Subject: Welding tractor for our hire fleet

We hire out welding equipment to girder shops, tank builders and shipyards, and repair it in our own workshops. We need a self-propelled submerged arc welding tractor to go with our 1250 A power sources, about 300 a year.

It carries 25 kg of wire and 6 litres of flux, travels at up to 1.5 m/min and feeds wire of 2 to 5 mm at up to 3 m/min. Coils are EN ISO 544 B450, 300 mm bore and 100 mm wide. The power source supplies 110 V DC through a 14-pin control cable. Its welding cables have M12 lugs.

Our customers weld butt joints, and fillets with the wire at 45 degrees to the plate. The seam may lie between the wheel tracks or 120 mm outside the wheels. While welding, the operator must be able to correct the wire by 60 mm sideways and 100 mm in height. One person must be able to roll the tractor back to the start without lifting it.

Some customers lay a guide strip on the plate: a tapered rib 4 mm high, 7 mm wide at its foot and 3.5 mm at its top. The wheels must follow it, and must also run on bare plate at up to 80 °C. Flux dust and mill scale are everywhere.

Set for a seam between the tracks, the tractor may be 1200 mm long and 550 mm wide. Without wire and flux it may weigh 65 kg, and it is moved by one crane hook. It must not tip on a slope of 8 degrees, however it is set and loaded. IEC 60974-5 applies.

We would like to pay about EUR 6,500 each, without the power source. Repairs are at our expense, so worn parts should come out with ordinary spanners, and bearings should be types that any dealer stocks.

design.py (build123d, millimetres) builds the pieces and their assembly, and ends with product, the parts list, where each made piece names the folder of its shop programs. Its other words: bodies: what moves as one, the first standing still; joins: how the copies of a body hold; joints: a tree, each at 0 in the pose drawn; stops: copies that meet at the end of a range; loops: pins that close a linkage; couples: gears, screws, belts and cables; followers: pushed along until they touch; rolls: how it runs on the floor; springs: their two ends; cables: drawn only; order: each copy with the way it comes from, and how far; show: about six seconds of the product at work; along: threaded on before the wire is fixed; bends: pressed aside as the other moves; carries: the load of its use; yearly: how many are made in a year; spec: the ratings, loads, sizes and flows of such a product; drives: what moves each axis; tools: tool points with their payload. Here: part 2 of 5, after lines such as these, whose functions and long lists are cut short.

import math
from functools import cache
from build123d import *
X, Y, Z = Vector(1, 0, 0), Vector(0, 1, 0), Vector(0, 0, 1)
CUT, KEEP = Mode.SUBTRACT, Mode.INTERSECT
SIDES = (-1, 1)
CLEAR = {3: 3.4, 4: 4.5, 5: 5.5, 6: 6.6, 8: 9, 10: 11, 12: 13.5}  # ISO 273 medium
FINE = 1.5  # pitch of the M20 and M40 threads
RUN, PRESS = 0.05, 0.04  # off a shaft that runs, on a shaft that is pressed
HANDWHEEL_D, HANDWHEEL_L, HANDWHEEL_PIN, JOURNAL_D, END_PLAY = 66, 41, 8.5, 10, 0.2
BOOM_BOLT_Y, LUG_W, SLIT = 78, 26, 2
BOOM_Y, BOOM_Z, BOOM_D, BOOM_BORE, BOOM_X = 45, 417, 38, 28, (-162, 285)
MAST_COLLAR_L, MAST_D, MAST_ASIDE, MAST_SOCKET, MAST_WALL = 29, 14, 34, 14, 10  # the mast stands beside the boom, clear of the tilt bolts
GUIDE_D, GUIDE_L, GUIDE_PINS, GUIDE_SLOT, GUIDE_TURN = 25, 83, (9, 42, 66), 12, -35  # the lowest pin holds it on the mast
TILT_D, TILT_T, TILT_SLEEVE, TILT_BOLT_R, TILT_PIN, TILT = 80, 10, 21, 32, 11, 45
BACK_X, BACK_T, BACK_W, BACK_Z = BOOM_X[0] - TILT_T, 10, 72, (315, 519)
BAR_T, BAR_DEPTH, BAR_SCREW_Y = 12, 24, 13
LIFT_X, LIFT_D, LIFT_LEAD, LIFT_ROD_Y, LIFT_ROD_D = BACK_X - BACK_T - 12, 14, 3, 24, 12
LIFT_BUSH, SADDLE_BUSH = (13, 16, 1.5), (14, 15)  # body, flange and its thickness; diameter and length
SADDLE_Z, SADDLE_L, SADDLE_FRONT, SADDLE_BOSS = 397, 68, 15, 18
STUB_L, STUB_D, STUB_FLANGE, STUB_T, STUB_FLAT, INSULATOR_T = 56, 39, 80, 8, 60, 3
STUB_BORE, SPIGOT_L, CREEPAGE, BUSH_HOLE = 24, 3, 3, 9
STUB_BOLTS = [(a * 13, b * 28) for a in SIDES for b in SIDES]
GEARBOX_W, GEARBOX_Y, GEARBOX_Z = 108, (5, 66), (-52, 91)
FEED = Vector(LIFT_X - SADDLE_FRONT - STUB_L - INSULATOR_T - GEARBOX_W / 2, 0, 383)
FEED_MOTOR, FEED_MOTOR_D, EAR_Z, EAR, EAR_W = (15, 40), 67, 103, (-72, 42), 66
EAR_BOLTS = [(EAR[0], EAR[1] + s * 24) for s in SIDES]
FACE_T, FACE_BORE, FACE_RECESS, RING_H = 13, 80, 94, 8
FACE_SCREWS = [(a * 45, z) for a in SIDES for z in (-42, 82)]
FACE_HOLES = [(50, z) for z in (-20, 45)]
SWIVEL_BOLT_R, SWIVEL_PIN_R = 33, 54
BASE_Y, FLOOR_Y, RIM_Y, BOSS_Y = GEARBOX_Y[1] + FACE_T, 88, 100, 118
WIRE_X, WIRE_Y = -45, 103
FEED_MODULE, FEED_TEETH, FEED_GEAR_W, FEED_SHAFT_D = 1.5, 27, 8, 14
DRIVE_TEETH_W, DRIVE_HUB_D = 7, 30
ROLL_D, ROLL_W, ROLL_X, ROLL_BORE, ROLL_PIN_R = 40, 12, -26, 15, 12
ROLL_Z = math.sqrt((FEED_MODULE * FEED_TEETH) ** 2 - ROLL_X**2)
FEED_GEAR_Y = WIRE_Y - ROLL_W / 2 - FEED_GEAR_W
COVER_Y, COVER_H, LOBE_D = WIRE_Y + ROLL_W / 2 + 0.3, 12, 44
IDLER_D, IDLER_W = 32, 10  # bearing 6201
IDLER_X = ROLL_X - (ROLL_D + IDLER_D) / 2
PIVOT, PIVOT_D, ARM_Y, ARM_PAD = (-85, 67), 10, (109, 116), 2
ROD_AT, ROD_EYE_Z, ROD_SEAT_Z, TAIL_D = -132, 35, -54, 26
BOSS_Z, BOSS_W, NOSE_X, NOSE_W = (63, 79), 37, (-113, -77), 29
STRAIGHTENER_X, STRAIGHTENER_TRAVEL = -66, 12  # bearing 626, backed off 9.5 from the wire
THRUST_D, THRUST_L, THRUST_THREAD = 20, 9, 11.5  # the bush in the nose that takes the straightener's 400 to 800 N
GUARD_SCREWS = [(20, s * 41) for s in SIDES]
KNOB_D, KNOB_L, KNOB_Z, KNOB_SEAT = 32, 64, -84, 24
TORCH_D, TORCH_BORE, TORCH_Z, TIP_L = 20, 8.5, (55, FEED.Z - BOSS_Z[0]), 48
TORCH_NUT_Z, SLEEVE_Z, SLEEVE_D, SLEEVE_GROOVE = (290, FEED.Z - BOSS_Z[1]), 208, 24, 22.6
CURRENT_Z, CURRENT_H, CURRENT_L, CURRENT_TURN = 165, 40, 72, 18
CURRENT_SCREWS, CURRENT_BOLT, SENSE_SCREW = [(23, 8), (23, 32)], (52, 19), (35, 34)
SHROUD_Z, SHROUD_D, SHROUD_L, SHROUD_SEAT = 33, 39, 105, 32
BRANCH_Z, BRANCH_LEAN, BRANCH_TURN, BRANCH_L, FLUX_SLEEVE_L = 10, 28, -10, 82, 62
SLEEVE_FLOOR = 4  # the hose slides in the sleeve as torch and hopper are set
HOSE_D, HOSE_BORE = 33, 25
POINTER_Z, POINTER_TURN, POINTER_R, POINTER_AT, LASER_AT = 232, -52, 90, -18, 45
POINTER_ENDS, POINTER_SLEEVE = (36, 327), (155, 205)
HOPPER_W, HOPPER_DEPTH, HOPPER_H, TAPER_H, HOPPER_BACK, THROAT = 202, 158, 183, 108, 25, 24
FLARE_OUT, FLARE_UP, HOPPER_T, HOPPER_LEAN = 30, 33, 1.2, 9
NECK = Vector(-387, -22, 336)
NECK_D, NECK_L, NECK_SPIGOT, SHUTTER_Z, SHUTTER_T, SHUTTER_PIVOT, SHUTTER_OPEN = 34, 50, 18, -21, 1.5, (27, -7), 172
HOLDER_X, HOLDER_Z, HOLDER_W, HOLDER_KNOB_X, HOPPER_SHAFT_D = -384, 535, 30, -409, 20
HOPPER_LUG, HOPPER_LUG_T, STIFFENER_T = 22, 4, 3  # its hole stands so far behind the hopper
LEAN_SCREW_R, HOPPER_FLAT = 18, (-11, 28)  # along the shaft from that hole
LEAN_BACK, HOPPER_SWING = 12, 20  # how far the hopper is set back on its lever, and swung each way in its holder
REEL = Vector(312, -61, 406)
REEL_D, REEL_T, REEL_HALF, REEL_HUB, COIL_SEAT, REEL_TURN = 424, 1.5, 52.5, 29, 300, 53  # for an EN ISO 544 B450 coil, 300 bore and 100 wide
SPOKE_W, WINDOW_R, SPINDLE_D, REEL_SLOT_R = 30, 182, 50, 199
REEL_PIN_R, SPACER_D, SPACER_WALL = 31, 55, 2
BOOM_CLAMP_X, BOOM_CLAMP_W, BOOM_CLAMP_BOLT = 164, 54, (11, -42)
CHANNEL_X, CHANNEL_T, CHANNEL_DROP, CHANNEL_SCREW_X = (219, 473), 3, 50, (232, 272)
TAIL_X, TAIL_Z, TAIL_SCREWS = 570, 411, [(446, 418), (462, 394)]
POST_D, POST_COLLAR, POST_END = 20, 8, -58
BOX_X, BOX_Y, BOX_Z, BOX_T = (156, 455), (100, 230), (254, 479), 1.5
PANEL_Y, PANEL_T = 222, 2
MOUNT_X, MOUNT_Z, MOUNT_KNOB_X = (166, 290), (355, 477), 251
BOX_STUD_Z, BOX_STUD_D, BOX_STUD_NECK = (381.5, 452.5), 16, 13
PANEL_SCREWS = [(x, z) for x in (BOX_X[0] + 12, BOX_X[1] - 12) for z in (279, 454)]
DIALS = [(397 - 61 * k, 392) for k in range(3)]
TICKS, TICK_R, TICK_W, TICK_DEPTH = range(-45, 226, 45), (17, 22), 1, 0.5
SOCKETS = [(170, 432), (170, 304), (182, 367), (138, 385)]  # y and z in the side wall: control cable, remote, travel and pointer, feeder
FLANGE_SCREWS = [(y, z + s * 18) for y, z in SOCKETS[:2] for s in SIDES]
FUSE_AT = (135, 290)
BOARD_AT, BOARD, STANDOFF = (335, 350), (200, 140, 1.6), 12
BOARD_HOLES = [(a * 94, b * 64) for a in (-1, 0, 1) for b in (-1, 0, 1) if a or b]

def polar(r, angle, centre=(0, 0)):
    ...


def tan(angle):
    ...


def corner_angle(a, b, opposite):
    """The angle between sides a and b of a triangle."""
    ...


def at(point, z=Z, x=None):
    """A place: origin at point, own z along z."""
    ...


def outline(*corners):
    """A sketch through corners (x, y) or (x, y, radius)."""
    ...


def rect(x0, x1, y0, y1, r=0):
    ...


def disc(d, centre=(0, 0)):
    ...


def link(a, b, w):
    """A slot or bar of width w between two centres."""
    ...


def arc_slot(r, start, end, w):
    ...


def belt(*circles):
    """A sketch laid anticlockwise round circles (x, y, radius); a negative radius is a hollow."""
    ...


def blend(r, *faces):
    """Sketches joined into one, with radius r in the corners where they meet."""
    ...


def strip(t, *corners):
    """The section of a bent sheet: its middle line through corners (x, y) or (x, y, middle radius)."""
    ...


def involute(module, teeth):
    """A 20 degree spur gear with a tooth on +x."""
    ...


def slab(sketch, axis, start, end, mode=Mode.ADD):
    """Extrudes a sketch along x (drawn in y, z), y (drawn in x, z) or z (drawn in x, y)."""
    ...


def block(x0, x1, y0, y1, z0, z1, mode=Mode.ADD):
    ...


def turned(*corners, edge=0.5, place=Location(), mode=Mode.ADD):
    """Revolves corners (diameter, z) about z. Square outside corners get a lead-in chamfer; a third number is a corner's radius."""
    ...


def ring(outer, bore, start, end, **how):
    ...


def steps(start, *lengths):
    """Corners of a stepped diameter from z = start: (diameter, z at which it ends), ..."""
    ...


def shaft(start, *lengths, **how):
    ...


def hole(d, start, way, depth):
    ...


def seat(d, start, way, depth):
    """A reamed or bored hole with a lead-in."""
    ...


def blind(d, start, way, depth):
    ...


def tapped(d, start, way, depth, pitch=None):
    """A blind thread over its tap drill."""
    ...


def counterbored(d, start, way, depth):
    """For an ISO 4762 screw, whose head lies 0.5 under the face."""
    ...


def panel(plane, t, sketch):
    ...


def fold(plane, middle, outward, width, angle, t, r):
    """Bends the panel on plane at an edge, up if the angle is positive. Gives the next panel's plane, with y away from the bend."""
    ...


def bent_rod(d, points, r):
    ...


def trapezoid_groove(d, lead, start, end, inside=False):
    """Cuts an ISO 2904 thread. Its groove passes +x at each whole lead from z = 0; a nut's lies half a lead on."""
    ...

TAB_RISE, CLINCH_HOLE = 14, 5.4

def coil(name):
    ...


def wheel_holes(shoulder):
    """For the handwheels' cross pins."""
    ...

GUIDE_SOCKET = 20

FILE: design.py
def make_wire_guide():
    """The wire passes through its window, between two rollers."""
    with BuildPart() as p:
        turned((0, GUIDE_L), (GUIDE_D, GUIDE_L, 2), (GUIDE_D, 0), (0, 0))
        blind(MAST_D + 0.1, (0, 0, 0), Z, GUIDE_SOCKET)
        slab(rect(-GUIDE_SLOT / 2, GUIDE_SLOT / 2, GUIDE_PINS[1] - 13, GUIDE_PINS[2] + 13, 4.5), "x", -GUIDE_D, GUIDE_D, CUT)
        for z in GUIDE_PINS:
            hole(5, (0, -GUIDE_D, z), Y, 2 * GUIDE_D)
    return p.part


def make_guide_roller():
    half = GUIDE_SLOT / 2 - 0.3
    with BuildPart() as p:
        turned((5.3, -half), (16, -half), (16, -4), (13, -1.5), (13, 1.5), (16, 4), (16, half), (5.3, half), edge=0.3)
    return p.part


# ---------------------------------------------------------------- head tilt and head lift


def make_tilt_hub():
    """The two slots let the head tilt 45 degrees each way."""
    with BuildPart() as p:
        turned(*steps(-4, (20 - RUN, 0), (TILT_D, TILT_T), (47, TILT_T + TILT_SLEEVE)), *steps(TILT_T + TILT_SLEEVE, (BOOM_D, TILT_T), (12, -4)))
        for a in (90, 270):
            slab(arc_slot(TILT_BOLT_R, a - TILT + 0.3, a + TILT - 0.3, 8.4), "z", 0, TILT_T, CUT)
        hole(6, (-30, 0, TILT_T + TILT_PIN), X, 60)
    return p.part


BAR_Z = (BACK_Z[0] + BAR_T / 2, BACK_Z[1] - BAR_T / 2)


def make_back_plate():
    """Origin on the boom's axis, at the face toward the tilt hub."""
    with BuildPart() as p:
        slab(rect(-BACK_W / 2, BACK_W / 2, BACK_Z[0] - BOOM_Z, BACK_Z[1] - BOOM_Z, 1), "z", -BACK_T, 0)
        seat(20, (0, 0, 0), -Z, BACK_T)
        for s in SIDES:
            hole(8, (0, s * TILT_BOLT_R, 0), -Z, BACK_T)
            for z in BAR_Z:
                counterbored(5, (s * BAR_SCREW_Y, z - BOOM_Z, 0), -Z, BACK_T)
    return p.part


def make_end_bar():
    """+z is toward the saddle; the flange of the screw's bush lies flush there, and carries the head."""
    half, (body, flange, t) = BAR_DEPTH / 2, LIFT_BUSH
    with BuildPart() as p:
        slab(outline((half, -BACK_W / 2), (half, BACK_W / 2), (-half, BACK_W / 2, 4), (-half, -BACK_W / 2, 4)), "z", -BAR_T / 2, BAR_T / 2)
        hole(flange + 0.5, (0, 0, BAR_T / 2), -Z, t)
        seat(body, (0, 0, BAR_T / 2 - t), -Z, BAR_T)
        for s in SIDES:
            seat(LIFT_ROD_D, (0, s * LIFT_ROD_Y, BAR_T / 2), -Z, BAR_T)
            tapped(5, (half, s * BAR_SCREW_Y, 0), -X, 10)
            hole(5, (0, s * LIFT_ROD_Y, 0), Y * s, 14)
    return p.part


LIFT_HALF = (BACK_Z[1] - BACK_Z[0]) / 2


def make_lift_rod():
    with BuildPart() as p:
        shaft(-LIFT_HALF, (LIFT_ROD_D - RUN, LIFT_HALF))
    return p.part


LIFT_THREAD, LIFT_NUT_D = LIFT_HALF - BAR_T - END_PLAY / 2, 18
LIFT_COLLAR = (4 - LIFT_THREAD, 9 - LIFT_THREAD)


def lift_screw_blank():
    with BuildPart() as p:
        shaft(-LIFT_HALF - 26, (JOURNAL_D - RUN, -LIFT_THREAD), (LIFT_D, LIFT_COLLAR[0]), (JOURNAL_D, LIFT_COLLAR[1]), (LIFT_D, LIFT_THREAD), (JOURNAL_D - RUN, LIFT_HALF + 26))
        wheel_holes(LIFT_HALF + END_PLAY)
    return p.part


def make_lift_screw():
    """Tr14 x 3."""
    with BuildPart() as p:
        add(lift_screw_blank())
        trapezoid_groove(LIFT_D, LIFT_LEAD, LIFT_COLLAR[1], LIFT_THREAD)
        ring(LIFT_D, 0, -LIFT_THREAD, LIFT_COLLAR[0])
    return p.part


def lift_nut_blank():
    with BuildPart() as p:
        turned(*steps(-SADDLE_BOSS, (LIFT_NUT_D + PRESS, 0), (22, 4)), (LIFT_D - LIFT_LEAD, 4), (LIFT_D - LIFT_LEAD, -SADDLE_BOSS))
    return p.part


def make_lift_nut():
    with BuildPart() as p:
        add(lift_nut_blank())
        trapezoid_groove(LIFT_D, LIFT_LEAD, -SADDLE_BOSS, 4, inside=True)
    return p.part


SADDLE_GAP, GIB_Z = -11.5, (SADDLE_L - SADDLE_BOSS) / 2


def make_saddle():
    """Two bosses on a plate; the nut's head bears under the upper one."""
    half, back = SADDLE_L / 2, BAR_DEPTH / 2 - 0.5
    with BuildPart() as p:
        slab(rect(-SADDLE_FRONT, back, -BACK_W / 2, BACK_W / 2, 3), "z", -half, half)
        block(SADDLE_GAP, back, -BACK_W, BACK_W, SADDLE_BOSS - half, half - SADDLE_BOSS, CUT)
        seat(LIFT_NUT_D, (0, 0, half), -Z, SADDLE_BOSS)
        hole(LIFT_D + 2, (0, 0, -half), Z, SADDLE_BOSS)
        for s in SIDES:
            for b in SIDES:
                seat(SADDLE_BUSH[0], (0, s * LIFT_ROD_Y, b * half), -Z * b, SADDLE_BOSS)
                hole(5, (0, s * LIFT_ROD_Y, b * GIB_Z), Y * s, 14)  # a set screw closes each slit bush on its rod
        for y, z in STUB_BOLTS:
            tapped(6, (-SADDLE_FRONT, y, z), X, 12)
    return p.part


def make_stub():
    """From the saddle to the gearbox; a driver reaches the saddle's screws through the holes of the outer flange, and a ring spanner the gearbox's."""
    with BuildPart() as p:
        turned((STUB_BORE, 0), (STUB_FLANGE - 2, 0), (STUB_FLANGE - 2, STUB_T), (STUB_D, STUB_T), (STUB_D, STUB_L - STUB_T), (STUB_FLANGE, STUB_L - STUB_T), (STUB_FLANGE, STUB_L), (STUB_BORE, STUB_L))
        for s in SIDES:
            block(s * STUB_FLAT / 2, s * STUB_FLANGE, -STUB_FLANGE, STUB_FLANGE, STUB_L - STUB_T, STUB_L, CUT)
        for x, y in STUB_BOLTS:
            hole(CLEAR[6], (x, y, 0), Z, STUB_T)
            hole(BUSH_HOLE, (x, y, STUB_L), -Z, STUB_T)
    return p.part


def make_insulator():
    """Keeps the live feeder off the boom; its two spigots centre the gearbox on the stub."""
    half = STUB_FLAT / 2 + CREEPAGE
    with BuildPart() as p:
        slab(disc(STUB_FLANGE + 2 * CREEPAGE) & rect(-half, half, -STUB_FLANGE, STUB_FLANGE), "z", 0, INSULATOR_T)
        ring(STUB_BORE - 0.1, 0, -SPIGOT_L, INSULATOR_T + SPIGOT_L)
        for x, y in STUB_BOLTS:
            hole(BUSH_HOLE, (x, y, 0), Z, INSULATOR_T)
    return p.part


def make_insulating_bush():
    """Sleeves a live bolt through the flange and through the insulator behind it."""
    end = 0.3 - STUB_T - INSULATOR_T
    with BuildPart() as p:
        turned(*steps(end, (BUSH_HOLE - 0.2, 0), (15, 2)), (6.2, 2), (6.2, end), edge=0.3)
    return p.part


# ---------------------------------------------------------------- wire feeder: origin on its output shaft, y as on the carriage

ROLLS = [(ROLL_X, s * ROLL_Z) for s in SIDES]
STRAIGHTENER_LOCK_X = NOSE_X[1] - 8  # the set screw that keeps the slide from turning


def make_face_plate():
    """The roll bracket turns in its bore; the clamp ring lies behind its lip."""
    with BuildPart() as p:
        slab(rect(-GEARBOX_W / 2, GEARBOX_W / 2, *GEARBOX_Z, 7), "y", GEARBOX_Y[1], BASE_Y)
        hole(FACE_BORE, (0, BASE_Y, 0), -Y, FACE_T)
        hole(FACE_RECESS, (0, GEARBOX_Y[1], 0), Y, RING_H + 0.4)
        slab(arc_slot(SWIVEL_PIN_R, 90 - TILT + 0.2, 90 + TILT - 0.2, 6.4), "y", BASE_Y - 5, BASE_Y, CUT)
        for x, z in FACE_SCREWS:
            counterbored(6, (x, BASE_Y, z), -Y, FACE_T)
        for x, z in FACE_HOLES:
            hole(4, (x, BASE_Y, z), -Y, FACE_T)
    return p.part


def make_clamp_ring():
    with BuildPart() as p:
        slab(disc(FACE_RECESS - 1) - disc(40), "z", 0, RING_H)
        for s in SIDES:
            hole(8, (s * SWIVEL_BOLT_R, 0, 0), Z, RING_H)
    return p.part


def bracket_edge(inset=0):
    """The roll bracket's edge on the boom's side, from its top to its bottom."""
    half = [(36 - inset, BOSS_Z[1] - inset, 22 - inset), (36 - inset, 32, 20 + inset), (54 - inset * 1.15, 0, 42 - inset)]
    return half + [(x, -z, r) for x, z, r in half[1::-1]]


def make_roll_bracket():
    top, (px, pz), left = BOSS_Z[1], PIVOT, WIRE_X - BOSS_W / 2
    ear = [(px - 11, top, 11), (px - 11, pz - 13, 10), (NOSE_X[1], 36, 12), (NOSE_X[1], NOSE_W / 2, 6.5), (NOSE_X[0], NOSE_W / 2, 2)]
    with BuildPart() as p:
        slab(outline(*bracket_edge()[::-1], *ear, *[(x, -z, r) for x, z, r in ear[::-1]]), "y", BASE_Y, FLOOR_Y)
        ring(FACE_BORE - 0.1, 0, 0, 4, edge=0, place=at((0, BASE_Y, 0), -Y))
        inner = [(WIRE_X, top - 5), *bracket_edge(5), (WIRE_X, 5 - top)]
        inner[:1], inner[-1:] = ([(WIRE_X, s * BOSS_Z[0]), (left + BOSS_W, s * BOSS_Z[0], 3), (left + BOSS_W, s * (top - 5), 5.5)][::s] for s in (1, -1))
        slab(outline((WIRE_X, top), *bracket_edge(), (WIRE_X, -top), *inner[::-1]), "y", FLOOR_Y, RIM_Y)
        slab(rect(*NOSE_X, -NOSE_W / 2, NOSE_W / 2, 2), "y", FLOOR_Y, BOSS_Y)
        slab(rect(WIRE_Y, BOSS_Y + 1, -NOSE_W, NOSE_W) - disc(NOSE_W, (WIRE_Y, 0)), "x", *NOSE_X, CUT)
        hole(20, (0, FLOOR_Y, 0), -Y, 20)
        for s in SIDES:
            slab(outline((left, s * top), (left, s * BOSS_Z[0], 3), (left + BOSS_W, s * BOSS_Z[0], 3), (left + BOSS_W, s * top)), "y", FLOOR_Y, BOSS_Y)
            hole(TORCH_D, (WIRE_X, WIRE_Y, s * top), -Z * s, top - BOSS_Z[0])
            hole(CLEAR[8], (s * SWIVEL_BOLT_R, FLOOR_Y, 0), -Y, 20)
            seat(PIVOT_D, (px, FLOOR_Y, s * pz), -Y, 20)
            seat(10, (ROLL_X, FLOOR_Y, s * ROLL_Z), -Y, 20)
        hole(6, (0, FLOOR_Y, SWIVEL_PIN_R), -Y, 20)
        for x, z in GUARD_SCREWS:
            hole(4, (x, FLOOR_Y, z), -Y, 20)
        hole(16, (NOSE_X[0], WIRE_Y, 0), X, NOSE_X[1] - NOSE_X[0])
        tapped(THRUST_D, (NOSE_X[0], WIRE_Y, 0), X, THRUST_THREAD, FINE)
        hole(5, (STRAIGHTENER_LOCK_X, WIRE_Y, 0), Y, 20)
        hole(4, (WIRE_X, WIRE_Y, -sum(BOSS_Z) / 2), Y, 20)
    return p.part


def make_drive_gear():
    with BuildPart() as p:
        slab(involute(FEED_MODULE, FEED_TEETH), "z", 0, DRIVE_TEETH_W)
        ring(DRIVE_HUB_D, 0, 0, FEED_GEAR_W, edge=0)
        seat(FEED_SHAFT_D, (0, 0, 0), Z, FEED_GEAR_W)
        block(0, FEED_SHAFT_D / 2 + 2.3, -2.5, 2.5, 0, FEED_GEAR_W, CUT)  # DIN 6885 keyway
    return p.part


def make_roll_gear():
    with BuildPart() as p:
        slab(involute(FEED_MODULE, FEED_TEETH), "z", 0, FEED_GEAR_W)
        seat(ROLL_BORE, (0, 0, 0), Z, FEED_GEAR_W)
        hole(5, (ROLL_PIN_R, 0, 0), Z, FEED_GEAR_W)
    return p.part


def make_feed_roll():
    """A 40 degree groove wedges 4 mm wire on the axis of the guides. Each other size, from 2 to 5 mm, has its own rolls and tip, with that same axis."""
    mid, mouth, depth = ROLL_W / 2, 2.5, 3.3
    floor = mouth - depth * tan(20)
    with BuildPart() as p:
        turned((ROLL_BORE + 0.1, 0), (ROLL_D, 0), (ROLL_D, mid - mouth), (ROLL_D - 2 * depth, mid - floor, 0.6), (ROLL_D - 2 * depth, mid + floor, 0.6), (ROLL_D, mid + mouth), (ROLL_D, ROLL_W), (ROLL_BORE + 0.1, ROLL_W))
        hole(5.2, (ROLL_PIN_R, 0, 0), Z, ROLL_W)
    return p.part


def make_roll_shaft():
    with BuildPart() as p:
        shaft(BASE_Y + 0.5, (10 + PRESS, FLOOR_Y), (16, FEED_GEAR_Y - 0.1), (12 - RUN, COVER_Y + 4), edge=0.4)
        tapped(6, (0, 0, COVER_Y + 4), -Z, 12)
    return p.part


def make_gear_cover():
    """Also the outer support of both roll shafts; its lobes are stepped back toward the pressure rollers."""
    lobes = [disc(LOBE_D, (x, z)) & rect(x - 8, x + LOBE_D, z - LOBE_D, z + LOBE_D) if cut else disc(LOBE_D - 6, (x, z)) for x, z in ROLLS for cut in (True, False)]
    with BuildPart() as p:
        slab(blend(1.6, disc(LOBE_D + 1), *[f for lobe in lobes for f in lobe.faces()]), "y", COVER_Y, COVER_Y + COVER_H)
        slab(disc(40), "y", COVER_Y + COVER_H, COVER_Y + COVER_H + 1)
        for x, z in ROLLS:
            hole(12, (x, COVER_Y, z), Y, 4)
            hole(CLEAR[6], (x, COVER_Y, z), Y, COVER_H)
    return p.part


def make_gear_guard():
    """Fills the room beside the gears, up to the bracket's rim; its notch takes the spanner for the swivel nut."""
    gap = FEED_MODULE * (FEED_TEETH + 2) + 1
    half = [(-6, ROLL_Z), (ROLL_X, ROLL_Z), (ROLL_X - 8, 59, 2), (30, 59, 6)]
    sketch = outline(*half, *[(c[0], -c[1], *c[2:]) for c in half[::-1]]).cut(disc(gap), *[disc(gap + 2, c) for c in ROLLS], disc(18.5, (SWIVEL_BOLT_R, 0)), *[disc(CLEAR[4], c) for c in GUARD_SCREWS])
    with BuildPart() as p:
        slab(sketch, "y", FLOOR_Y, RIM_Y)
    return p.part


IDLER_BACK = WIRE_Y - IDLER_W / 2
ARM_FRONT = ARM_Y[1] + ARM_PAD


def pressure_arm(s, tail, tail_d):
    """A bell crank: pivot, pressure roller and tail. s is 1 for the upper arm."""
    pivot, idler = (PIVOT[0], s * PIVOT[1]), (IDLER_X, s * ROLL_Z)
    slab(belt(*[(*pivot, 11.5), (pivot[0] - 19, s * 54, -8), (*tail, tail_d / 2), (pivot[0] - 2, s * 22, -9), (*idler, 12.5)][::s]), "y", *ARM_Y)
    slab(link(idler, (IDLER_X - 10, s * (ROLL_Z + 16)), 20), "y", ARM_Y[1], ARM_FRONT)
    slab(link(tail, (tail[0] + 20, tail[1] + 1.5), 14), "y", ARM_Y[1], ARM_FRONT)
    slab(disc(21, pivot), "y", FLOOR_Y + 0.1, ARM_Y[0])
    slab(disc(17, idler), "y", IDLER_BACK + IDLER_W, ARM_Y[0])
    seat(PIVOT_D, (pivot[0], ARM_Y[1], pivot[1]), -Y, 40)
    seat(12, (idler[0], ARM_FRONT, idler[1]), -Y, 20)


def make_upper_arm():
    with BuildPart() as p:
        pressure_arm(1, (ROD_AT, ROD_EYE_Z), 22)
        seat(8, (ROD_AT, ARM_FRONT, ROD_EYE_Z), -Y, 10)
    return p.part


def make_lower_arm():
    tail = (ROD_AT, ROD_SEAT_Z + TAIL_D / 2)
    with BuildPart() as p:
        pressure_arm(-1, tail, TAIL_D)
        slab(disc(TAIL_D, tail), "y", WIRE_Y - 10, ARM_Y[0])
        for s in SIDES:  # a thin web guides the rod, and lets it lean when the arm opens
            hole(8.8, (tail[0], WIRE_Y, tail[1]), Z * s, 1)
            hole(16.5, (tail[0], WIRE_Y, tail[1] + s * 0.7), Z * s, 20)
    return p.part


def clip_groove(d, groove, width, z):
    """For a DIN 6799 clip that lies on the face at z."""
    return [(d, z), (groove, z + width + 0.05), (d, z + width + 2.5)]


def make_pivot_pin():
    with BuildPart() as p:
        shaft(BASE_Y + 0.5, (PIVOT_D + PRESS, FLOOR_Y), *clip_groove(PIVOT_D - RUN, 8, 1, ARM_Y[1] + 0.1), edge=0.3)
    return p.part


def make_idler_pin():
    with BuildPart() as p:
        shaft(IDLER_BACK - 2, (16, IDLER_BACK), *clip_groove(11.99, 9, 1.1, ARM_FRONT), edge=0.3)
    return p.part


def make_rod_pin():
    with BuildPart() as p:
        shaft(WIRE_Y - 7, (13, WIRE_Y - 4.7), *clip_groove(8 - RUN, 6, 0.7, ARM_FRONT), edge=0.3)
    return p.part


def make_pressure_cup():
    with BuildPart() as p:
        turned((8.5, 0), (28, 0, 3), (28, -8), (23, -8), (23, -4), (8.5, -4))
    return p.part


def make_pressure_spring():
    return coil("pressure")


KNOB_INSERT = KNOB_SEAT + 16


def make_pressure_knob():
    """The spring stands in its top; a knurled M8 insert is melted in from below."""
    with BuildPart() as p:
        ring(KNOB_D, 8.4, -KNOB_L, 0, edge=0.8)
        slab(Compound([disc(4, polar(KNOB_D / 2 + 0.8, 30 * k + 15)) for k in range(12)]), "z", -KNOB_L, -KNOB_L / 2, CUT)
        hole(18.5, (0, 0, 0), -Z, KNOB_SEAT)
        hole(9, (0, 0, -KNOB_INSERT), Z, 12)
        hole(22, (0, 0, -KNOB_L), Z, KNOB_L - KNOB_INSERT)
        for k in range(4):  # the pressure scale
            for s in SIDES:
                block(s * (KNOB_D / 2 - 0.8), s * KNOB_D, -5, 5, -8 - 6 * k, -7 - 6 * k, CUT)
    return p.part


JOURNAL_L, FORK_Z = 12, -10.5
LOCK_FLAT, STRAIGHTENER_L = 6.5, STRAIGHTENER_X - NOSE_X[0] - JOURNAL_L
LOCK_GROOVE = (STRAIGHTENER_LOCK_X - STRAIGHTENER_X - STRAIGHTENER_TRAVEL - 2.5, STRAIGHTENER_LOCK_X - STRAIGHTENER_X + 2.5)
STEM = (-JOURNAL_L - 22, -JOURNAL_L - 2)
STEM_D, STEM_L, STEM_PIN, KNOB_FLATS, THRUST_SLOT = 10, 12, 7.5, 3, (3, 1.5)
SPANNER = {"Straightener knob": 17, "Inlet guide": 22, "Outlet guide": 14, "Torch bar": 17, "Torch nut": 24}


def flats(name, start, end):
    """Two spanner flats, which face +x and -x."""
    for s in SIDES:
        block(s * SPANNER[name] / 2, s * 20, -20, 20, start, end, CUT)


def make_straightener_slide():
    """A fork for a 626 bearing; origin on its pin. A lock screw's tip runs in its flat, and its screw in its M8 thread."""
    with BuildPart() as p:
        shaft(-STRAIGHTENER_L, (16 - RUN, 6))
        hole(8, (0, 0, -STRAIGHTENER_L), Z, STRAIGHTENER_L + 6)
        block(-3.05, 3.05, -10, 10, FORK_Z, 6, CUT)
        hole(6, (-10, 0, 0), X, 20)
        block(LOCK_FLAT, 10, -10, 10, *LOCK_GROOVE, CUT)
    return p.part


def make_straightener_screw():
    """Origin at the nose's end. It turns in place, and the wire presses its collar on the thrust bush."""
    with BuildPart() as p:
        shaft(STEM[0], (8, STEM[1]), (6.2, END_PLAY - JOURNAL_L), (16, -THRUST_L), (STEM_D - RUN, END_PLAY + STEM_L), edge=0.4)
        hole(4, (-STEM_D, 0, END_PLAY + STEM_PIN), X, 2 * STEM_D)
    return p.part


def make_thrust_bush():
    """M20 x 1.5; it is screwed in flush by its slot."""
    width, depth = THRUST_SLOT
    with BuildPart() as p:
        ring(THRUST_D, STEM_D, -THRUST_L, 0)
        block(-THRUST_D, THRUST_D, -width / 2, width / 2, -depth, 0, CUT)
    return p.part


def make_straightener_knob():
    """Pinned on the screw; a spanner turns it from the operator's side while the wire runs."""
    with BuildPart() as p:
        ring(21, STEM_D, 0, STEM_L, edge=0.4)
        flats("Straightener knob", KNOB_FLATS, STEM_L)
        hole(4, (-12, 0, STEM_PIN), X, 24)
    return p.part


def make_inlet_guide():
    """M20 x 1.5."""
    with BuildPart() as p:
        turned((6, -30), (9, -30), (TORCH_D - 3, -17), (TORCH_D, -15.5), (TORCH_D, -3), (TORCH_D - 2.4, -3), (TORCH_D - 2.4, 0), (26, 0), (26, 6), (12, 6), (6, 3))
        flats("Inlet guide", 1, 6)
    return p.part


def make_outlet_guide():
    with BuildPart() as p:
        turned((5.5, -10), (10, -10), (10, -3), (7.8, -3), (7.8, 0), (17, 0), (17, 5), (9.5, 14), (7.5, 14), (5.5, 13), edge=0.3)
        flats("Outlet guide", 1, 14)
    return p.part


# ---------------------------------------------------------------- torch


TORCH_THREAD, GUIDE_THREAD, TIP_THREAD, TIP_D = 32, 14, 20, 18
TORCH_FLATS = (TORCH_Z[0] + 22, TORCH_Z[0] + 34)  # to hold the bar while a tip is changed


def make_torch_bar():
    with BuildPart() as p:
        ring(TORCH_D, TORCH_BORE, *TORCH_Z)
        tapped(12, (0, 0, TORCH_Z[0]), Z, TIP_THREAD)
        hole(10, (0, 0, TORCH_Z[1]), -Z, GUIDE_THREAD)
        flats("Torch bar", *TORCH_FLATS)
    return p.part


TORCH_NUT_L = TORCH_NUT_Z[1] - TORCH_NUT_Z[0]


def make_torch_nut():
    with BuildPart() as p:
        ring(27, TORCH_D, 0, TORCH_NUT_L)
        flats("Torch nut", 0, TORCH_NUT_L - 4)
    return p.part


def make_torch_sleeve():
    with BuildPart() as p:
        ring(SLEEVE_D - RUN, TORCH_D + 0.1, 0, TORCH_NUT_Z[0] - SLEEVE_Z, edge=0.3)
        ring(SLEEVE_D, SLEEVE_GROOVE, POINTER_Z - SLEEVE_Z - 2.1, POINTER_Z - SLEEVE_Z + 2.1, edge=0, mode=CUT)  # for the pointer collar's set screw
    return p.part


def make_contact_tip():
    """For 4 mm wire; M12, with flats for the 14 mm spanner."""
    with BuildPart() as p:
        turned((4.3, -TIP_L), (9, -TIP_L), (TIP_D, 24 - TIP_L), (TIP_D, 0), (9.4, 0), (9.4, 3), (12, 3), (12, 16), (8.5, 16), (4.3, 13.9), edge=0.3)
        for s in SIDES:
            block(s * 7, s * 10, -10, 10, -14, -3, CUT)
    return p.part


CURRENT_T = 6


def make_current_clamp():
    """The welding cables' lugs go under its M12 bolt."""
    t = CURRENT_T
    with BuildPart() as p:
        slab(blend(6.5, disc(31), outline((0, -t - 1), (30, -t - 1, 1), (30, 1), (CURRENT_L, 1, 1), (CURRENT_L, t + 1, 1), (0, t + 1))), "z", 0, CURRENT_H)
        seat(TORCH_D + RUN, (0, 0, CURRENT_H), -Z, CURRENT_H)
        block(0, 40, -1, 1, 0, CURRENT_H, CUT)
        for x, z in CURRENT_SCREWS:
            hole(CLEAR[5], (x, -10, z), Y, 20)
        hole(CLEAR[12], (CURRENT_BOLT[0], 0, CURRENT_BOLT[1]), Y, 10)
        hole(4, (SENSE_SCREW[0], 0, SENSE_SCREW[1]), Y, 10)
    return p.part


WING_Z, LOCK_DEPTH, COLLAR_BAND_D, WING_INSERT = 11.5, 4.5, 35, (7, 6)

def shroud_spigot(end, shoulder, lock):
    """Corners of what goes in one of the shroud's mouths, with the groove for its M3 set screw."""
    half = math.copysign(1.6, shoulder - end)
    return steps(end, (SHROUD_SEAT - RUN, lock - half), (SHROUD_SEAT - 1, lock + half), (SHROUD_SEAT - RUN, shoulder))


def make_shroud_collar():
    """Insulates the shroud from the torch, and bears 240 C for good. The wing screw runs in a brass insert."""
    with BuildPart() as p:
        turned(*shroud_spigot(-12, 0, -LOCK_DEPTH), *steps(0, (SHROUD_D, 7), (COLLAR_BAND_D, 16), (32, 24)), (TORCH_D + 0.1, 24), (TORCH_D + 0.1, -12))
        hole(WING_INSERT[0], (0, 0, WING_Z), Y, 20)
    return p.part


BRANCH = at((0, 0, BRANCH_Z), Vector(0, *polar(1, 90 + BRANCH_LEAN)))


SHROUD_LOCKS = [at((0, 0, LOCK_DEPTH), X), at((0, 0, SHROUD_L - LOCK_DEPTH), X), BRANCH * at((0, 0, BRANCH_L - LOCK_DEPTH), X)]


def shroud_outside():
    with BuildPart() as p:
        ring(SHROUD_D, 0, 0, SHROUD_L, edge=0)
        ring(SHROUD_D - 0.6, 0, 0, BRANCH_L, edge=0, place=BRANCH)
    return p.part


def shroud_inside(beyond=0):
    with BuildPart() as p:
        ring(SHROUD_SEAT - 3, 0, -beyond, SHROUD_L + beyond, edge=0)
        ring(SHROUD_SEAT - 4, 0, 4, BRANCH_L + beyond, edge=0, place=BRANCH)
        ring(11, 0, 30, 67, edge=0, place=BRANCH * Rot(-BRANCH_LEAN / 2, 0, 0))  # blunts the wedge between the two bores
    return p.part


def make_flux_shroud():
    with BuildPart() as p:
        add(shroud_outside())
        add(shroud_inside(), mode=CUT)
        hole(SHROUD_SEAT, (0, 0, 0), Z, 9)
        hole(SHROUD_SEAT, (0, 0, SHROUD_L), -Z, 13)
        ring(SHROUD_SEAT, 0, BRANCH_L - 11, BRANCH_L, edge=0, place=BRANCH, mode=CUT)
        for place in SHROUD_LOCKS:
            ring(3, 0, 0, SHROUD_D, edge=0, place=place, mode=CUT)
    return p.part


def make_flux_outlet():
    with BuildPart() as p:
        turned((28, 9), *shroud_spigot(9, -17, LOCK_DEPTH)[:-1], (SHROUD_SEAT - RUN, -17, 20), (27, -28), (23, -28), (28, -16), edge=0.4)
    return p.part


def make_flux_sleeve():
    with BuildPart() as p:
        turned(*shroud_spigot(-10, 0, -LOCK_DEPTH), *steps(0, (40, FLUX_SLEEVE_L)), *steps(FLUX_SLEEVE_L, (HOSE_D + 1, SLEEVE_FLOOR), (27, -10)))
    return p.part


ARM_T, ARM_H, ARM_SCREW = 12, 19, 29


def make_pointer_collar():
    with BuildPart() as p:
        slab(blend(4.5, disc(32), rect(0, ARM_SCREW + 8, -ARM_T / 2 - 7, -ARM_T / 2, 1)), "z", -11, 11)
        seat(SLEEVE_D, (0, 0, 11), -Z, 22)
        hole(6, (ARM_SCREW, 0, 0), -Y, 20)
        hole(4, (0, 0, 0), -X, 20)
    return p.part


def make_pointer_arm():
    with BuildPart() as p:
        slab(rect(ARM_SCREW - 8, POINTER_R + 14, -ARM_H / 2, ARM_H / 2, 2), "y", -ARM_T / 2, ARM_T / 2)
        for s in SIDES:
            slab(link((ARM_SCREW + 19, 0), (POINTER_R - 17, 0), 13), "y", s * (ARM_T / 2 - 1), s * ARM_T, CUT)
        hole(CLEAR[6], (ARM_SCREW, -ARM_T, 0), Y, 2 * ARM_T)
        hole(12, (POINTER_R, -ARM_T, 0), Y, 2 * ARM_T)
        hole(4, (POINTER_R, 0, 0), X, 20)
    return p.part


STUD_ENDS, STUD_THREAD = (POINTER_AT - 12, LASER_AT + 12), 13


def make_pointer_stud():
    with BuildPart() as p:
        shaft(STUD_ENDS[0], (12 - RUN, STUD_ENDS[1]))
        for z, d, end, s in zip((POINTER_AT, LASER_AT), (4.1, 8.1), STUD_ENDS, SIDES):
            hole(d, (-10, 0, z), X, 20)
            tapped(5, (0, 0, end), -Z * s, STUD_THREAD)
    return p.part


def make_pointer():
    with BuildPart() as p:
        turned((0, 0), (0.8, 0), (4, 12), (4, POINTER_ENDS[1] - POINTER_ENDS[0]), (0, POINTER_ENDS[1] - POINTER_ENDS[0]), edge=0.4)
    return p.part


# ---------------------------------------------------------------- hopper: origin at the top of its neck

HOPPER = Location(NECK, (HOPPER_LEAN, 0, 0))
HOPPER_MID = HOPPER_BACK - HOPPER_DEPTH / 2


def hopper_wall(out, distance, width, middle):
    """One wall with its flare and its taper; the walls meet at their inner edges, for an open corner weld."""
    t, gap = HOPPER_T, 0.1
    wall = Plane(out * distance + Z.cross(out) * middle, x_dir=Z.cross(out), z_dir=out)
    flare, taper = math.degrees(math.atan2(FLARE_OUT, FLARE_UP)), math.degrees(math.atan2(distance - THROAT / 2, TAPER_H))
    upper, lower, half = 2 * t * tan(flare / 2), t * tan(taper / 2), width / 2 - gap
    flare_l, taper_l = math.hypot(FLARE_OUT, FLARE_UP), math.hypot(distance - THROAT / 2, TAPER_H)
    with BuildPart() as p:
        panel(wall, t, rect(-half, half, TAPER_H + lower, TAPER_H + HOPPER_H - upper))
        lip = fold(wall, (0, TAPER_H + HOPPER_H - upper), (0, 1), 2 * half, flare, t, t)
        panel(lip, t, outline((-half, 0), (half, 0), (half + FLARE_OUT, flare_l - upper), (-half - FLARE_OUT, flare_l - upper)))
        foot = fold(wall, (0, TAPER_H + lower), (0, -1), 2 * half - 2.4, -taper, t, t)
        end = taper_l - lower - t * tan(taper)
        left, right = ((s * (half - 0.4)) + (middle + s * THROAT / 2 - s * width / 2) * (end + lower) / taper_l for s in SIDES)
        panel(foot, t, outline((1.2 - half, 0), (half - 1.2, 0), (right, end), (left, end)))
    return p.part


def make_hopper_front():
    return hopper_wall(-Y, HOPPER_DEPTH - HOPPER_BACK, HOPPER_W, 0)


def make_hopper_back():
    return hopper_wall(Y, HOPPER_BACK, HOPPER_W, 0)


def make_hopper_right():
    return hopper_wall(X, HOPPER_W / 2, HOPPER_DEPTH, HOPPER_MID)


def make_hopper_left():
    return hopper_wall(-X, HOPPER_W / 2, HOPPER_DEPTH, -HOPPER_MID)


def make_hopper_stiffener():
    """Inside the back wall, behind the lug; it takes the lug's moment to the wall's two folds."""
    with BuildPart() as p:
        slab(rect(-57, 3, TAPER_H + 6, TAPER_H + HOPPER_H - 6, 5), "y", HOPPER_BACK - STIFFENER_T, HOPPER_BACK)
    return p.part


def make_hopper_neck():
    with BuildPart() as p:
        turned(*steps(0, (NECK_D, -NECK_L), (HOSE_BORE, -NECK_L - NECK_SPIGOT)), (21, -NECK_L - NECK_SPIGOT), (21, -NECK_L + 4), (THROAT, -NECK_L + 8), (THROAT, 0), edge=0.3)
        block(-NECK_D, NECK_D, -NECK_D, 0, SHUTTER_Z - 0.25, SHUTTER_Z + SHUTTER_T + 0.25, CUT)
    return p.part


def make_shutter_lug():
    x, y = SHUTTER_PIVOT
    with BuildPart() as p:
        slab(outline((10, y - 6), (x + 6, y - 6, 5.5), (x + 6, y + 6, 5.5), (10, y + 6)) - disc(NECK_D + 0.1), "z", 0, 4)
        hole(4, (x, y, 0), Z, 4)
    return p.part


def make_shutter():
    """Drawn shut, about its pivot: the blade fills the neck, and the lever lies against the end of the slit."""
    x, y = SHUTTER_PIVOT
    with BuildPart() as p:
        slab(blend(1, outline((-98, -y - 12, 4), (-x, -y - 15, 20), (6, -7, 5), (6, -y, 5), (-98, -y, 4)), disc(THROAT - 0.6, (-x, -y))), "z", 0, SHUTTER_T)
        tab = 16
        meets = math.degrees(math.atan2(-y, -x)) - corner_angle(math.hypot(x, y), tab, NECK_D / 2 + 3)
        slab(link((0, 0), polar(tab, meets - SHUTTER_OPEN), 6), "z", 0, SHUTTER_T)  # stops against the neck when open
        hole(4.2, (0, 0, 0), Z, SHUTTER_T)
    return p.part


SIEVE_LIP, SIEVE_SLOT, SIEVE_PITCH, SIEVE_TAB = 6, (12, 3), (15, 6), (40, 19)  # what passes a slot passes the ring round the tip


def make_sieve():
    """Lies in the flare, and is lifted out by the tab at either end."""
    t, (slot, gap), (tab, rise) = HOPPER_T, SIEVE_SLOT, SIEVE_TAB
    l, w = HOPPER_W / 2 + SIEVE_LIP, HOPPER_DEPTH / 2 + SIEVE_LIP
    slots = [link((SIEVE_PITCH[0] * a - (slot - gap) / 2, SIEVE_PITCH[1] * b), (SIEVE_PITCH[0] * a + (slot - gap) / 2, SIEVE_PITCH[1] * b), gap) for a in range(-6, 7) for b in range(-12, 13)]
    with BuildPart() as p:
        panel(Plane.XY, t, rect(-l, l, -w, w, 3).cut(*slots, *[rect(s * (l - 4), s * (l + 1), -tab / 2 - 2, tab / 2 + 2) for s in SIDES]))
        for s in SIDES:
            panel(Plane.XY, t, rect(s * (l - 4), s * (l - 2 * t), -tab / 2, tab / 2))
            panel(fold(Plane.XY, (s * (l - 2 * t), 0), (s, 0), tab, 90, t, t), t, outline((-tab / 2, 0), (tab / 2, 0), (tab / 2, rise, 6), (-tab / 2, rise, 6)))
    return p.part


LUG_Z = (HOLDER_Z - NECK.Z - (HOPPER_BACK + HOPPER_T + HOPPER_LUG) * math.sin(math.radians(HOPPER_LEAN))) / math.cos(math.radians(HOPPER_LEAN))
LUG_PIVOT = (HOPPER * Location((HOLDER_X - NECK.X, HOPPER_BACK + HOPPER_T + HOPPER_LUG, LUG_Z))).position
SHAFT_FLAT = 4


def make_hopper_lug():
    """Origin on the hopper's back, in the face that bears on the shaft's flat. It turns about the lever's screw, as far as the slot lets it."""
    t = HOPPER_LUG_T
    with BuildPart() as p:
        foot = Plane((0, 0, 0), x_dir=-X, z_dir=Y)
        panel(foot, t, outline((t * 2, -25), (44, -25, 5), (44, 25, 5), (t * 2, 25)))
        reach = HOPPER_LUG - 2 * t
        panel(fold(foot, (t * 2, 0), (-1, 0), 50, 90, t, t), t, outline((-25, 0), (25, 0), (25, 8, 4), (14, reach + LEAN_SCREW_R + 8, 9), (-14, reach + LEAN_SCREW_R + 8, 9), (-25, 8, 4)))
        hole(CLEAR[8], (0, HOPPER_LUG, 0), -X, t)
        slab(arc_slot(LEAN_SCREW_R, 0.6 - HOPPER_LEAN, LEAN_BACK - HOPPER_LEAN - 0.6, 6.4).moved(Location((HOPPER_LUG, 0))), "x", -t, 0, CUT)
    return p.part


HOPPER_SHAFT_END = 70
SWING_PIN_D, SWING_NOTCH = 4, 4.5  # a pin in the shaft works in a notch in the holder's back, so that the eased hopper can neither tip over nor slide off
SWING_PIN_Y = EAR[1] + HOLDER_W / 2 - SWING_NOTCH + SWING_PIN_D / 2 + END_PLAY


def make_hopper_shaft():
    """Origin on the lever's screw; a second screw, in the lug's slot, helps it to hold the full hopper's 11 N m."""
    with BuildPart() as p:
        turned((0, HOPPER_FLAT[0]), (HOPPER_SHAFT_D - RUN, HOPPER_FLAT[0]), (HOPPER_SHAFT_D - RUN, HOPPER_SHAFT_END - LUG_PIVOT.Y, 4), (0, HOPPER_SHAFT_END - LUG_PIVOT.Y))
        block(-20, -SHAFT_FLAT, -20, 20, *HOPPER_FLAT, CUT)
        hole(8, (-20, 0, 0), X, 40)
        hole(6, (-20, 0, LEAN_SCREW_R), X, 40)
        hole(SWING_PIN_D, (0, -20, SWING_PIN_Y - LUG_PIVOT.Y), Y, 40)
    return p.part


HOLDER_FOOT, HOLDER_LUG = FEED.Z + EAR_Z + INSULATOR_T - HOLDER_Z, 9
HOLDER_BOLTS = [(FEED.X + x - HOLDER_X, y - EAR[1]) for x, y in EAR_BOLTS]
HOLDER_SOLE = (HOLDER_BOLTS[0][0] - 11, 12)


def make_holder_pad():
    """With two bushes it keeps the hopper, its shutter and its sieve off the live gearbox. Origin under the shaft's axis."""
    half = EAR_W / 2 + CREEPAGE
    with BuildPart() as p:
        slab(rect(HOLDER_SOLE[0] - CREEPAGE, HOLDER_SOLE[1] + CREEPAGE, -half, half, 3).cut(*[disc(BUSH_HOLE, c) for c in HOLDER_BOLTS]), "z", 0, INSULATOR_T)
    return p.part


def holder_blank():
    """Origin on the shaft's axis. A bolt stands on each side of its ring, open from above."""
    half, knob, (toe, heel), foot = HOLDER_W / 2, HOLDER_KNOB_X - HOLDER_X, HOLDER_SOLE, HOLDER_FOOT
    with BuildPart() as p:
        leg = outline((4, 0), (4, foot + STUB_T), (toe, foot + STUB_T), (toe, foot), (heel, foot), (heel, 0))
        slab(blend(5.5, disc(34), rect(knob - 10, 0, -HOLDER_LUG, HOLDER_LUG, 3), leg), "y", -half, half)
        block(toe, heel, -EAR_W / 2, EAR_W / 2, foot, foot + STUB_T)
        seat(HOPPER_SHAFT_D, (0, half, 0), -Y, HOLDER_W)
        block(-40, 0, -half, half, -SLIT / 2, SLIT / 2, CUT)
        hole(8, (knob, 0, 0), -Z, HOLDER_LUG + 1)
        hole(CLEAR[8], (knob, 0, -SLIT / 2), Z, 20)
        for x, y in HOLDER_BOLTS:
            hole(BUSH_HOLE, (x, y, foot), Z, STUB_T)
    return p.part


def make_hopper_holder():
    corner = (0, -SWING_PIN_D / 2 / math.sin(math.radians(HOPPER_SWING)))
    with BuildPart() as p:
        add(holder_blank())
        slab(outline(corner, *[polar(30, 90 + s * HOPPER_SWING, corner) for s in SIDES]), "y", HOLDER_W / 2 - SWING_NOTCH, HOLDER_W / 2, CUT)
    return p.part


# ---------------------------------------------------------------- reel and its bracket

CHANNEL_Y = (BOOM_Y - BOOM_CLAMP_W / 2 - CHANNEL_T, BOOM_Y + BOOM_CLAMP_W / 2 + CHANNEL_T)
BOOM_CLAMP_L, BOOM_CLAMP_BAND, BOOM_CLAMP_LUG = BOOM_X[1] - BOOM_CLAMP_X, 26, 14


def boom_clamp_section():
    half, lug, low = BOOM_CLAMP_W / 2, BOOM_CLAMP_LUG, BOOM_CLAMP_BOLT[1] - 11
    side = [(half, half, 18), (half, -half + 4, 10), (lug, -half - 2, 4), (lug, low, 3)]
    return outline(*side, *[(-x, y, r) for x, y, r in side[::-1]])


def make_boom_clamp():
    """z along the boom, y up."""
    z, y = BOOM_CLAMP_BOLT
    with BuildPart() as p:
        slab(boom_clamp_section(), "z", 0, BOOM_CLAMP_L)
        seat(BOOM_D, (0, 0, 0), Z, BOOM_CLAMP_L)
        block(-SLIT / 2, SLIT / 2, -60, 0, 0, BOOM_CLAMP_BAND, CUT)
        block(-40, SLIT / 2, -60, 40, BOOM_CLAMP_BAND, BOOM_CLAMP_BAND + SLIT, CUT)
        hole(8, (0, y, z), X, 20)
        hole(CLEAR[8], (SLIT / 2, y, z), -X, 20)
        for x in CHANNEL_SCREW_X:
            for s in SIDES:
                hole(6, (0, 0, x - BOOM_CLAMP_X), X * s, BOOM_CLAMP_W)
    return p.part


def make_reel_bracket():
    """A channel, open below; origin on the boom's axis at x = 0."""
    t, half, (x0, x1) = CHANNEL_T, BOOM_CLAMP_W / 2, CHANNEL_X
    length, mid, drop = x1 - x0, (x0 + x1) / 2, half - t + CHANNEL_DROP
    back = 2 * (half - t)  # the flange toward the box
    with BuildPart() as p:
        top = Plane((mid, 0, half))
        panel(top, t, rect(-length / 2, length / 2, t - half, half - t))
        panel(fold(top, (0, half - t), (0, 1), length, -90, t, t), t, outline((-length / 2, 0), (length / 2, 0), (length / 2, back, 4), (-length / 2, back, 4)))
        edge = [(x0, 0), (x0, drop + 36, 6), (x0 + 30, drop + 36, 6), (x0 + 30, drop, 4), (334, drop, 4), (334, drop + 36, 6), (374, drop + 36, 6), (374, drop, 4), (x1 - 34, drop, 4), (x1 - 34, drop + 31, 6), (x1, drop + 31, 6), (x1, 0)]
        panel(fold(top, (0, t - half), (0, -1), length, -90, t, t), t, outline(*[(mid - c[0], *c[1:]) for c in edge]))
        for x in CHANNEL_SCREW_X:
            hole(CLEAR[6], (x, -40, 0), Y, 80)
        hole(POST_D + 0.3, (REEL.X, 0, REEL.Z - BOOM_Z), -Y, 40)
        hole(12.5, (REEL.X, 0, REEL.Z - BOOM_Z), Y, 40)
        hole(10, (346, 0, -CHANNEL_DROP - 27), -Y, 40)
        for x, z in TAIL_SCREWS:
            hole(CLEAR[5], (x, 0, z - BOOM_Z), -Y, 40)
    return p.part


def make_tail_guide():
    """An insulated eye for the wire's loose end; origin at the channel's end, on its inner face."""
    tip = TAIL_X - CHANNEL_X[1]
    with BuildPart() as p:
        slab(outline((-36, -25, 3), (tip - 24, -25, 12), (tip + 3, 0, 10), (tip - 24, 25, 12), (-36, 25, 3)), "y", 0, 12)
        slab(rect(0.5, tip - 8, -3, 3, 2.5), "y", -12, 24)  # the rib's corners are rounded
        hole(7, (tip - 18, 18, -3), Z, 6)
        for x, z in TAIL_SCREWS:
            hole(5, (x - CHANNEL_X[1], 0, z - TAIL_Z), Y, 12)
    return p.part


SPINDLE_Y = CHANNEL_Y[0] - POST_COLLAR
HUB_Y = (REEL.Y - REEL_HUB - REEL_T / 2, REEL.Y + REEL_HUB + REEL_T / 2)
SPINDLE_END, SPINDLE_ROOM, SPINDLE_PITCH, SPINDLE_MOUTH = -114, 34, 2, (36, 18)


def make_reel_post():
    """z is the carriage's y."""
    with BuildPart() as p:
        shaft(POST_END + 0.5, (POST_D - 0.15, SPINDLE_Y), (36, CHANNEL_Y[0]), (POST_D, CHANNEL_Y[1] - CHANNEL_T), (12, CHANNEL_Y[1] + 16))
        tapped(8, (0, 0, POST_END + 0.5), Z, 18)
    return p.part


def make_spindle():
    """Insulates the live coil from the boom."""
    with BuildPart() as p:
        turned(*steps(SPINDLE_END, (SPINDLE_D, HUB_Y[1]), (80, HUB_Y[1] + 8), (40, SPINDLE_Y)), *steps(SPINDLE_Y, (POST_D, POST_END), (SPINDLE_ROOM, SPINDLE_END)), edge=1)
        hole(SPINDLE_MOUTH[0], (0, 0, SPINDLE_END), Z, SPINDLE_MOUTH[1])
        hole(6, (REEL_PIN_R, 0, HUB_Y[1]), Z, 8)  # for the pin by which the reel turns it against the brake
    return p.part


def make_friction_washer():
    with BuildPart() as p:
        slab(disc(30) - disc(9), "z", 0, 3)
    return p.part


def make_brake_spring():
    return coil("brake")


def reel_form():
    """The dished half before it is trimmed and pierced: hub, valley, coil seat, flange and rim bead."""
    t, seat_r, rim = REEL_T, COIL_SEAT / 2, REEL_D / 2
    with BuildPart() as p:
        section = strip(t, (0, REEL_HUB), (98, REEL_HUB, 12), (124, t / 2, 10), (seat_r - 11, t / 2, 6), (seat_r - 4, REEL_HALF, 5),
                        (WINDOW_R + 6, REEL_HALF, 6), (WINDOW_R + 12, REEL_HALF + 4, 6), (rim - 6, REEL_HALF + 4, 7), (rim + 2.5, REEL_HALF - 4.5))
        revolve(section.moved(Plane.XZ.location), Axis.Z)
        for k in range(4):
            for start, end, z in ((62, 92, REEL_HUB), (163, 179, REEL_HALF)):  # stiffening beads
                axis = at((0, 0, z - 7), Vector(*polar(1, 90 * k)), Z)
                with BuildPart(mode=Mode.PRIVATE) as bead:
                    turned((0, start - 10), (20, start - 10, 9.9), (20, end + 10, 9.9), (0, end + 10), place=axis * Rot(0, 0, 180))
                    block(-rim, rim, -rim, rim, z - 20, z, CUT)
                add(bead.part)
                turned((0, start - 10 + t), (20 - 2 * t, start - 10 + t, 9.9 - t), (20 - 2 * t, end + 10 - t, 9.9 - t), (0, end + 10 - t), place=axis * Rot(0, 0, 180), mode=CUT)
    return p.part


def reel_openings():
    s = SPOKE_W / 2
    window = (outline((s, s, 86), (250, s), (250, 250), (s, 250)) & disc(2 * WINDOW_R).rotate(Axis.Z, 180)).faces()[0]
    window = window.fillet_2d(24, [v for v in window.vertices() if math.hypot(v.X, v.Y) > WINDOW_R - 1])
    return [f.rotate(Axis.Z, 90 * k) for k in range(4) for f in (window, link((REEL_SLOT_R, -6), (REEL_SLOT_R, 6), 8))]


def make_reel_half():
    with BuildPart() as p:
        add(reel_form())
        slab(disc(REEL_D), "z", -5, 60, KEEP)
        slab(Compound([*reel_openings(), disc(SPINDLE_D + 0.6), disc(6.5, (REEL_PIN_R, 0))]), "z", -5, 60, CUT)
    return p.part


SPACER_L = 2 * REEL_HUB - REEL_T


def make_reel_spacer():
    """Stands between the two hubs, so that the nut clamps them against the spindle's flange."""
    with BuildPart() as p:
        ring(SPACER_D, SPACER_D - 2 * SPACER_WALL, -SPACER_L / 2, SPACER_L / 2, edge=0)
    return p.part


GRIP_D, GRIP_BEND, GRIP_WAIST = 6, 16, 32
GRIP_LOBE = [(44, GRIP_WAIST, 0), (102, 57, 26), (102, -57, 26), (44, -GRIP_WAIST, 0)]
GRIP_PATH = [(0.5, GRIP_WAIST, 0), *GRIP_LOBE, *[(-x, -y, z) for x, y, z in GRIP_LOBE], (-0.5, GRIP_WAIST, 0)]
NUT_D, NUT_L, NUT_FLATS = 70, 16, 11


def make_reel_handle():
    with BuildPart() as p:
        bent_rod(GRIP_D, GRIP_PATH, GRIP_BEND)
    return p.part


def make_reel_nut():
    """M50 x 2. The handle's two straights are welded to its flats, and turn it."""
    with BuildPart() as p:
        ring(NUT_D, SPINDLE_D, 0, NUT_L, edge=1)
        for s in SIDES:
            block(-NUT_D, NUT_D, s * (GRIP_WAIST - GRIP_D / 2), s * NUT_D, 0, NUT_FLATS, CUT)
    return p.part


SPINDLE_CAP_D, CAP_RIM, CATCH_Z, CAP_TOP = 47, 2, 5, 12


def spindle_cap_blank():
    with BuildPart() as p:
        shaft(-14, (SPINDLE_MOUTH[0], -3.5), (SPINDLE_MOUTH[0] - 3, 0), (SPINDLE_CAP_D, CAP_TOP))
    return p.part


def make_spindle_cap():
    """Its two pins keep the reel nut on."""
    with BuildPart() as p:
        add(spindle_cap_blank())
        block(-30, 30, -30, 30, CAP_RIM, CAP_TOP, CUT)
        slab(blend(2.5, rect(-18, 18, -8, 8, 2), rect(-10, 10, -18, 18, 2)), "z", CAP_RIM, 8)
        slab(rect(-10, 10, -18, 18, 2), "z", 8, CAP_TOP)
        for s in SIDES:
            slab(link((s * 5.5, -13), (s * 5.5, 13), 4), "z", 8, CAP_TOP, CUT)
            slab(link((s * 13.5, -3), (s * 13.5, 3), 4), "z", CAP_RIM, 8, CUT)
        hole(3, (0, -20, CATCH_Z), Y, 40)
    return p.part


# ---------------------------------------------------------------- control box: sizes as on the carriage


MOUNT_SINK, MOUNT_MID = 12, (CHANNEL_Y[1] + BOX_Y[0]) / 2


def make_box_mount():
    """The box hangs in it by two studs; the knob's tip bears in the neck of the upper one."""
    with BuildPart() as p:
        slab(rect(*MOUNT_X, *MOUNT_Z, 6), "y", CHANNEL_Y[1], BOX_Y[0])
        for z0, z1 in ((MOUNT_Z[0] + 6, BOOM_Z - 30), (BOOM_Z + 30, MOUNT_Z[1] - 6)):
            slab(rect(MOUNT_X[0] + 22, CHANNEL_X[0] + 14, z0, z1, 6.5), "y", CHANNEL_Y[1], BOX_Y[0] - 8, CUT)
        for x in CHANNEL_SCREW_X:
            hole(CLEAR[6], (x, BOX_Y[0], BOOM_Z), -Y, 30)
            hole(13, (x, BOX_Y[0], BOOM_Z), -Y, MOUNT_SINK)
        for z in BOX_STUD_Z:
            hole(BOX_STUD_D + 0.5, (MOUNT_KNOB_X, BOX_Y[0], z), -Y, 30)
        hole(8, (MOUNT_KNOB_X, MOUNT_MID, BOX_STUD_Z[1]), Z, 30)
    return p.part


def make_box_stud():
    """z is the carriage's y; its head is welded inside the box."""
    with BuildPart() as p:
        shaft(CHANNEL_Y[1] + 1, (BOX_STUD_D, MOUNT_MID - 4.3), (BOX_STUD_NECK, MOUNT_MID + 4.3), (BOX_STUD_D, BOX_Y[0] + BOX_T), (30, BOX_Y[0] + BOX_T + 3))
    return p.part


BOX_MID = ((BOX_X[0] + BOX_X[1]) / 2, (BOX_Z[0] + BOX_Z[1]) / 2)
STANDOFFS = [(BOARD_AT[0] - x, BOARD_AT[1] + y) for x, y in BOARD_HOLES]


def make_box():
    t = BOX_T
    l, h, depth = BOX_X[1] - BOX_X[0] - 4 * t, BOX_Z[1] - BOX_Z[0] - 4 * t, BOX_Y[1] - BOX_Y[0] - 2 * t
    with BuildPart() as p:
        back = Plane((BOX_MID[0], BOX_Y[0], BOX_MID[1]), x_dir=-X, z_dir=Y)
        panel(back, t, rect(-l / 2, l / 2, -h / 2, h / 2))
        for s in SIDES:
            for middle, outward, width, lap in (((s * l / 2, 0), (s, 0), h, t - 0.2), ((0, s * h / 2), (0, s), l, 2 * t)):
                wall = fold(back, middle, outward, width - 2, 90, t, t)
                half = [(width / 2 - 1, 0), (width / 2 - 1, 1), (width / 2 + lap, 2), (width / 2 + lap, depth)]
                panel(wall, t, outline(*half, *[(-x, y) for x, y in half[::-1]]))
        for z in BOX_STUD_Z:
            hole(BOX_STUD_D + 0.3, (MOUNT_KNOB_X, BOX_Y[0], z), Y, t)
        for x, z in STANDOFFS:
            hole(4.2, (x, BOX_Y[0], z), Y, t)
        for y, z in SOCKETS:
            hole(22.3, (BOX_X[0], y, z), X, t)
        for y, z in FLANGE_SCREWS:
            hole(CLEAR[3], (BOX_X[0], y, z), X, t)
        hole(12.3, (BOX_X[0], *FUSE_AT), X, t)
    return p.part


def make_panel_strip():
    """Welded inside each end of the box; origin in the corner between box and panel."""
    t, half = PANEL_T, 100
    with BuildPart() as p:
        slab(strip(t, (18, -t / 2), (t / 2, -t / 2, 1.5 * t), (t / 2, -18)), "z", -half, half)
        for x, z in PANEL_SCREWS[:2]:
            hole(CLINCH_HOLE, (x - BOX_X[0] - BOX_T, 0, z - BOX_MID[1]), -Y, t)
    return p.part


DIAL_TICKS = [[polar(r, a, dial) for r in TICK_R] for dial in DIALS for a in TICKS]
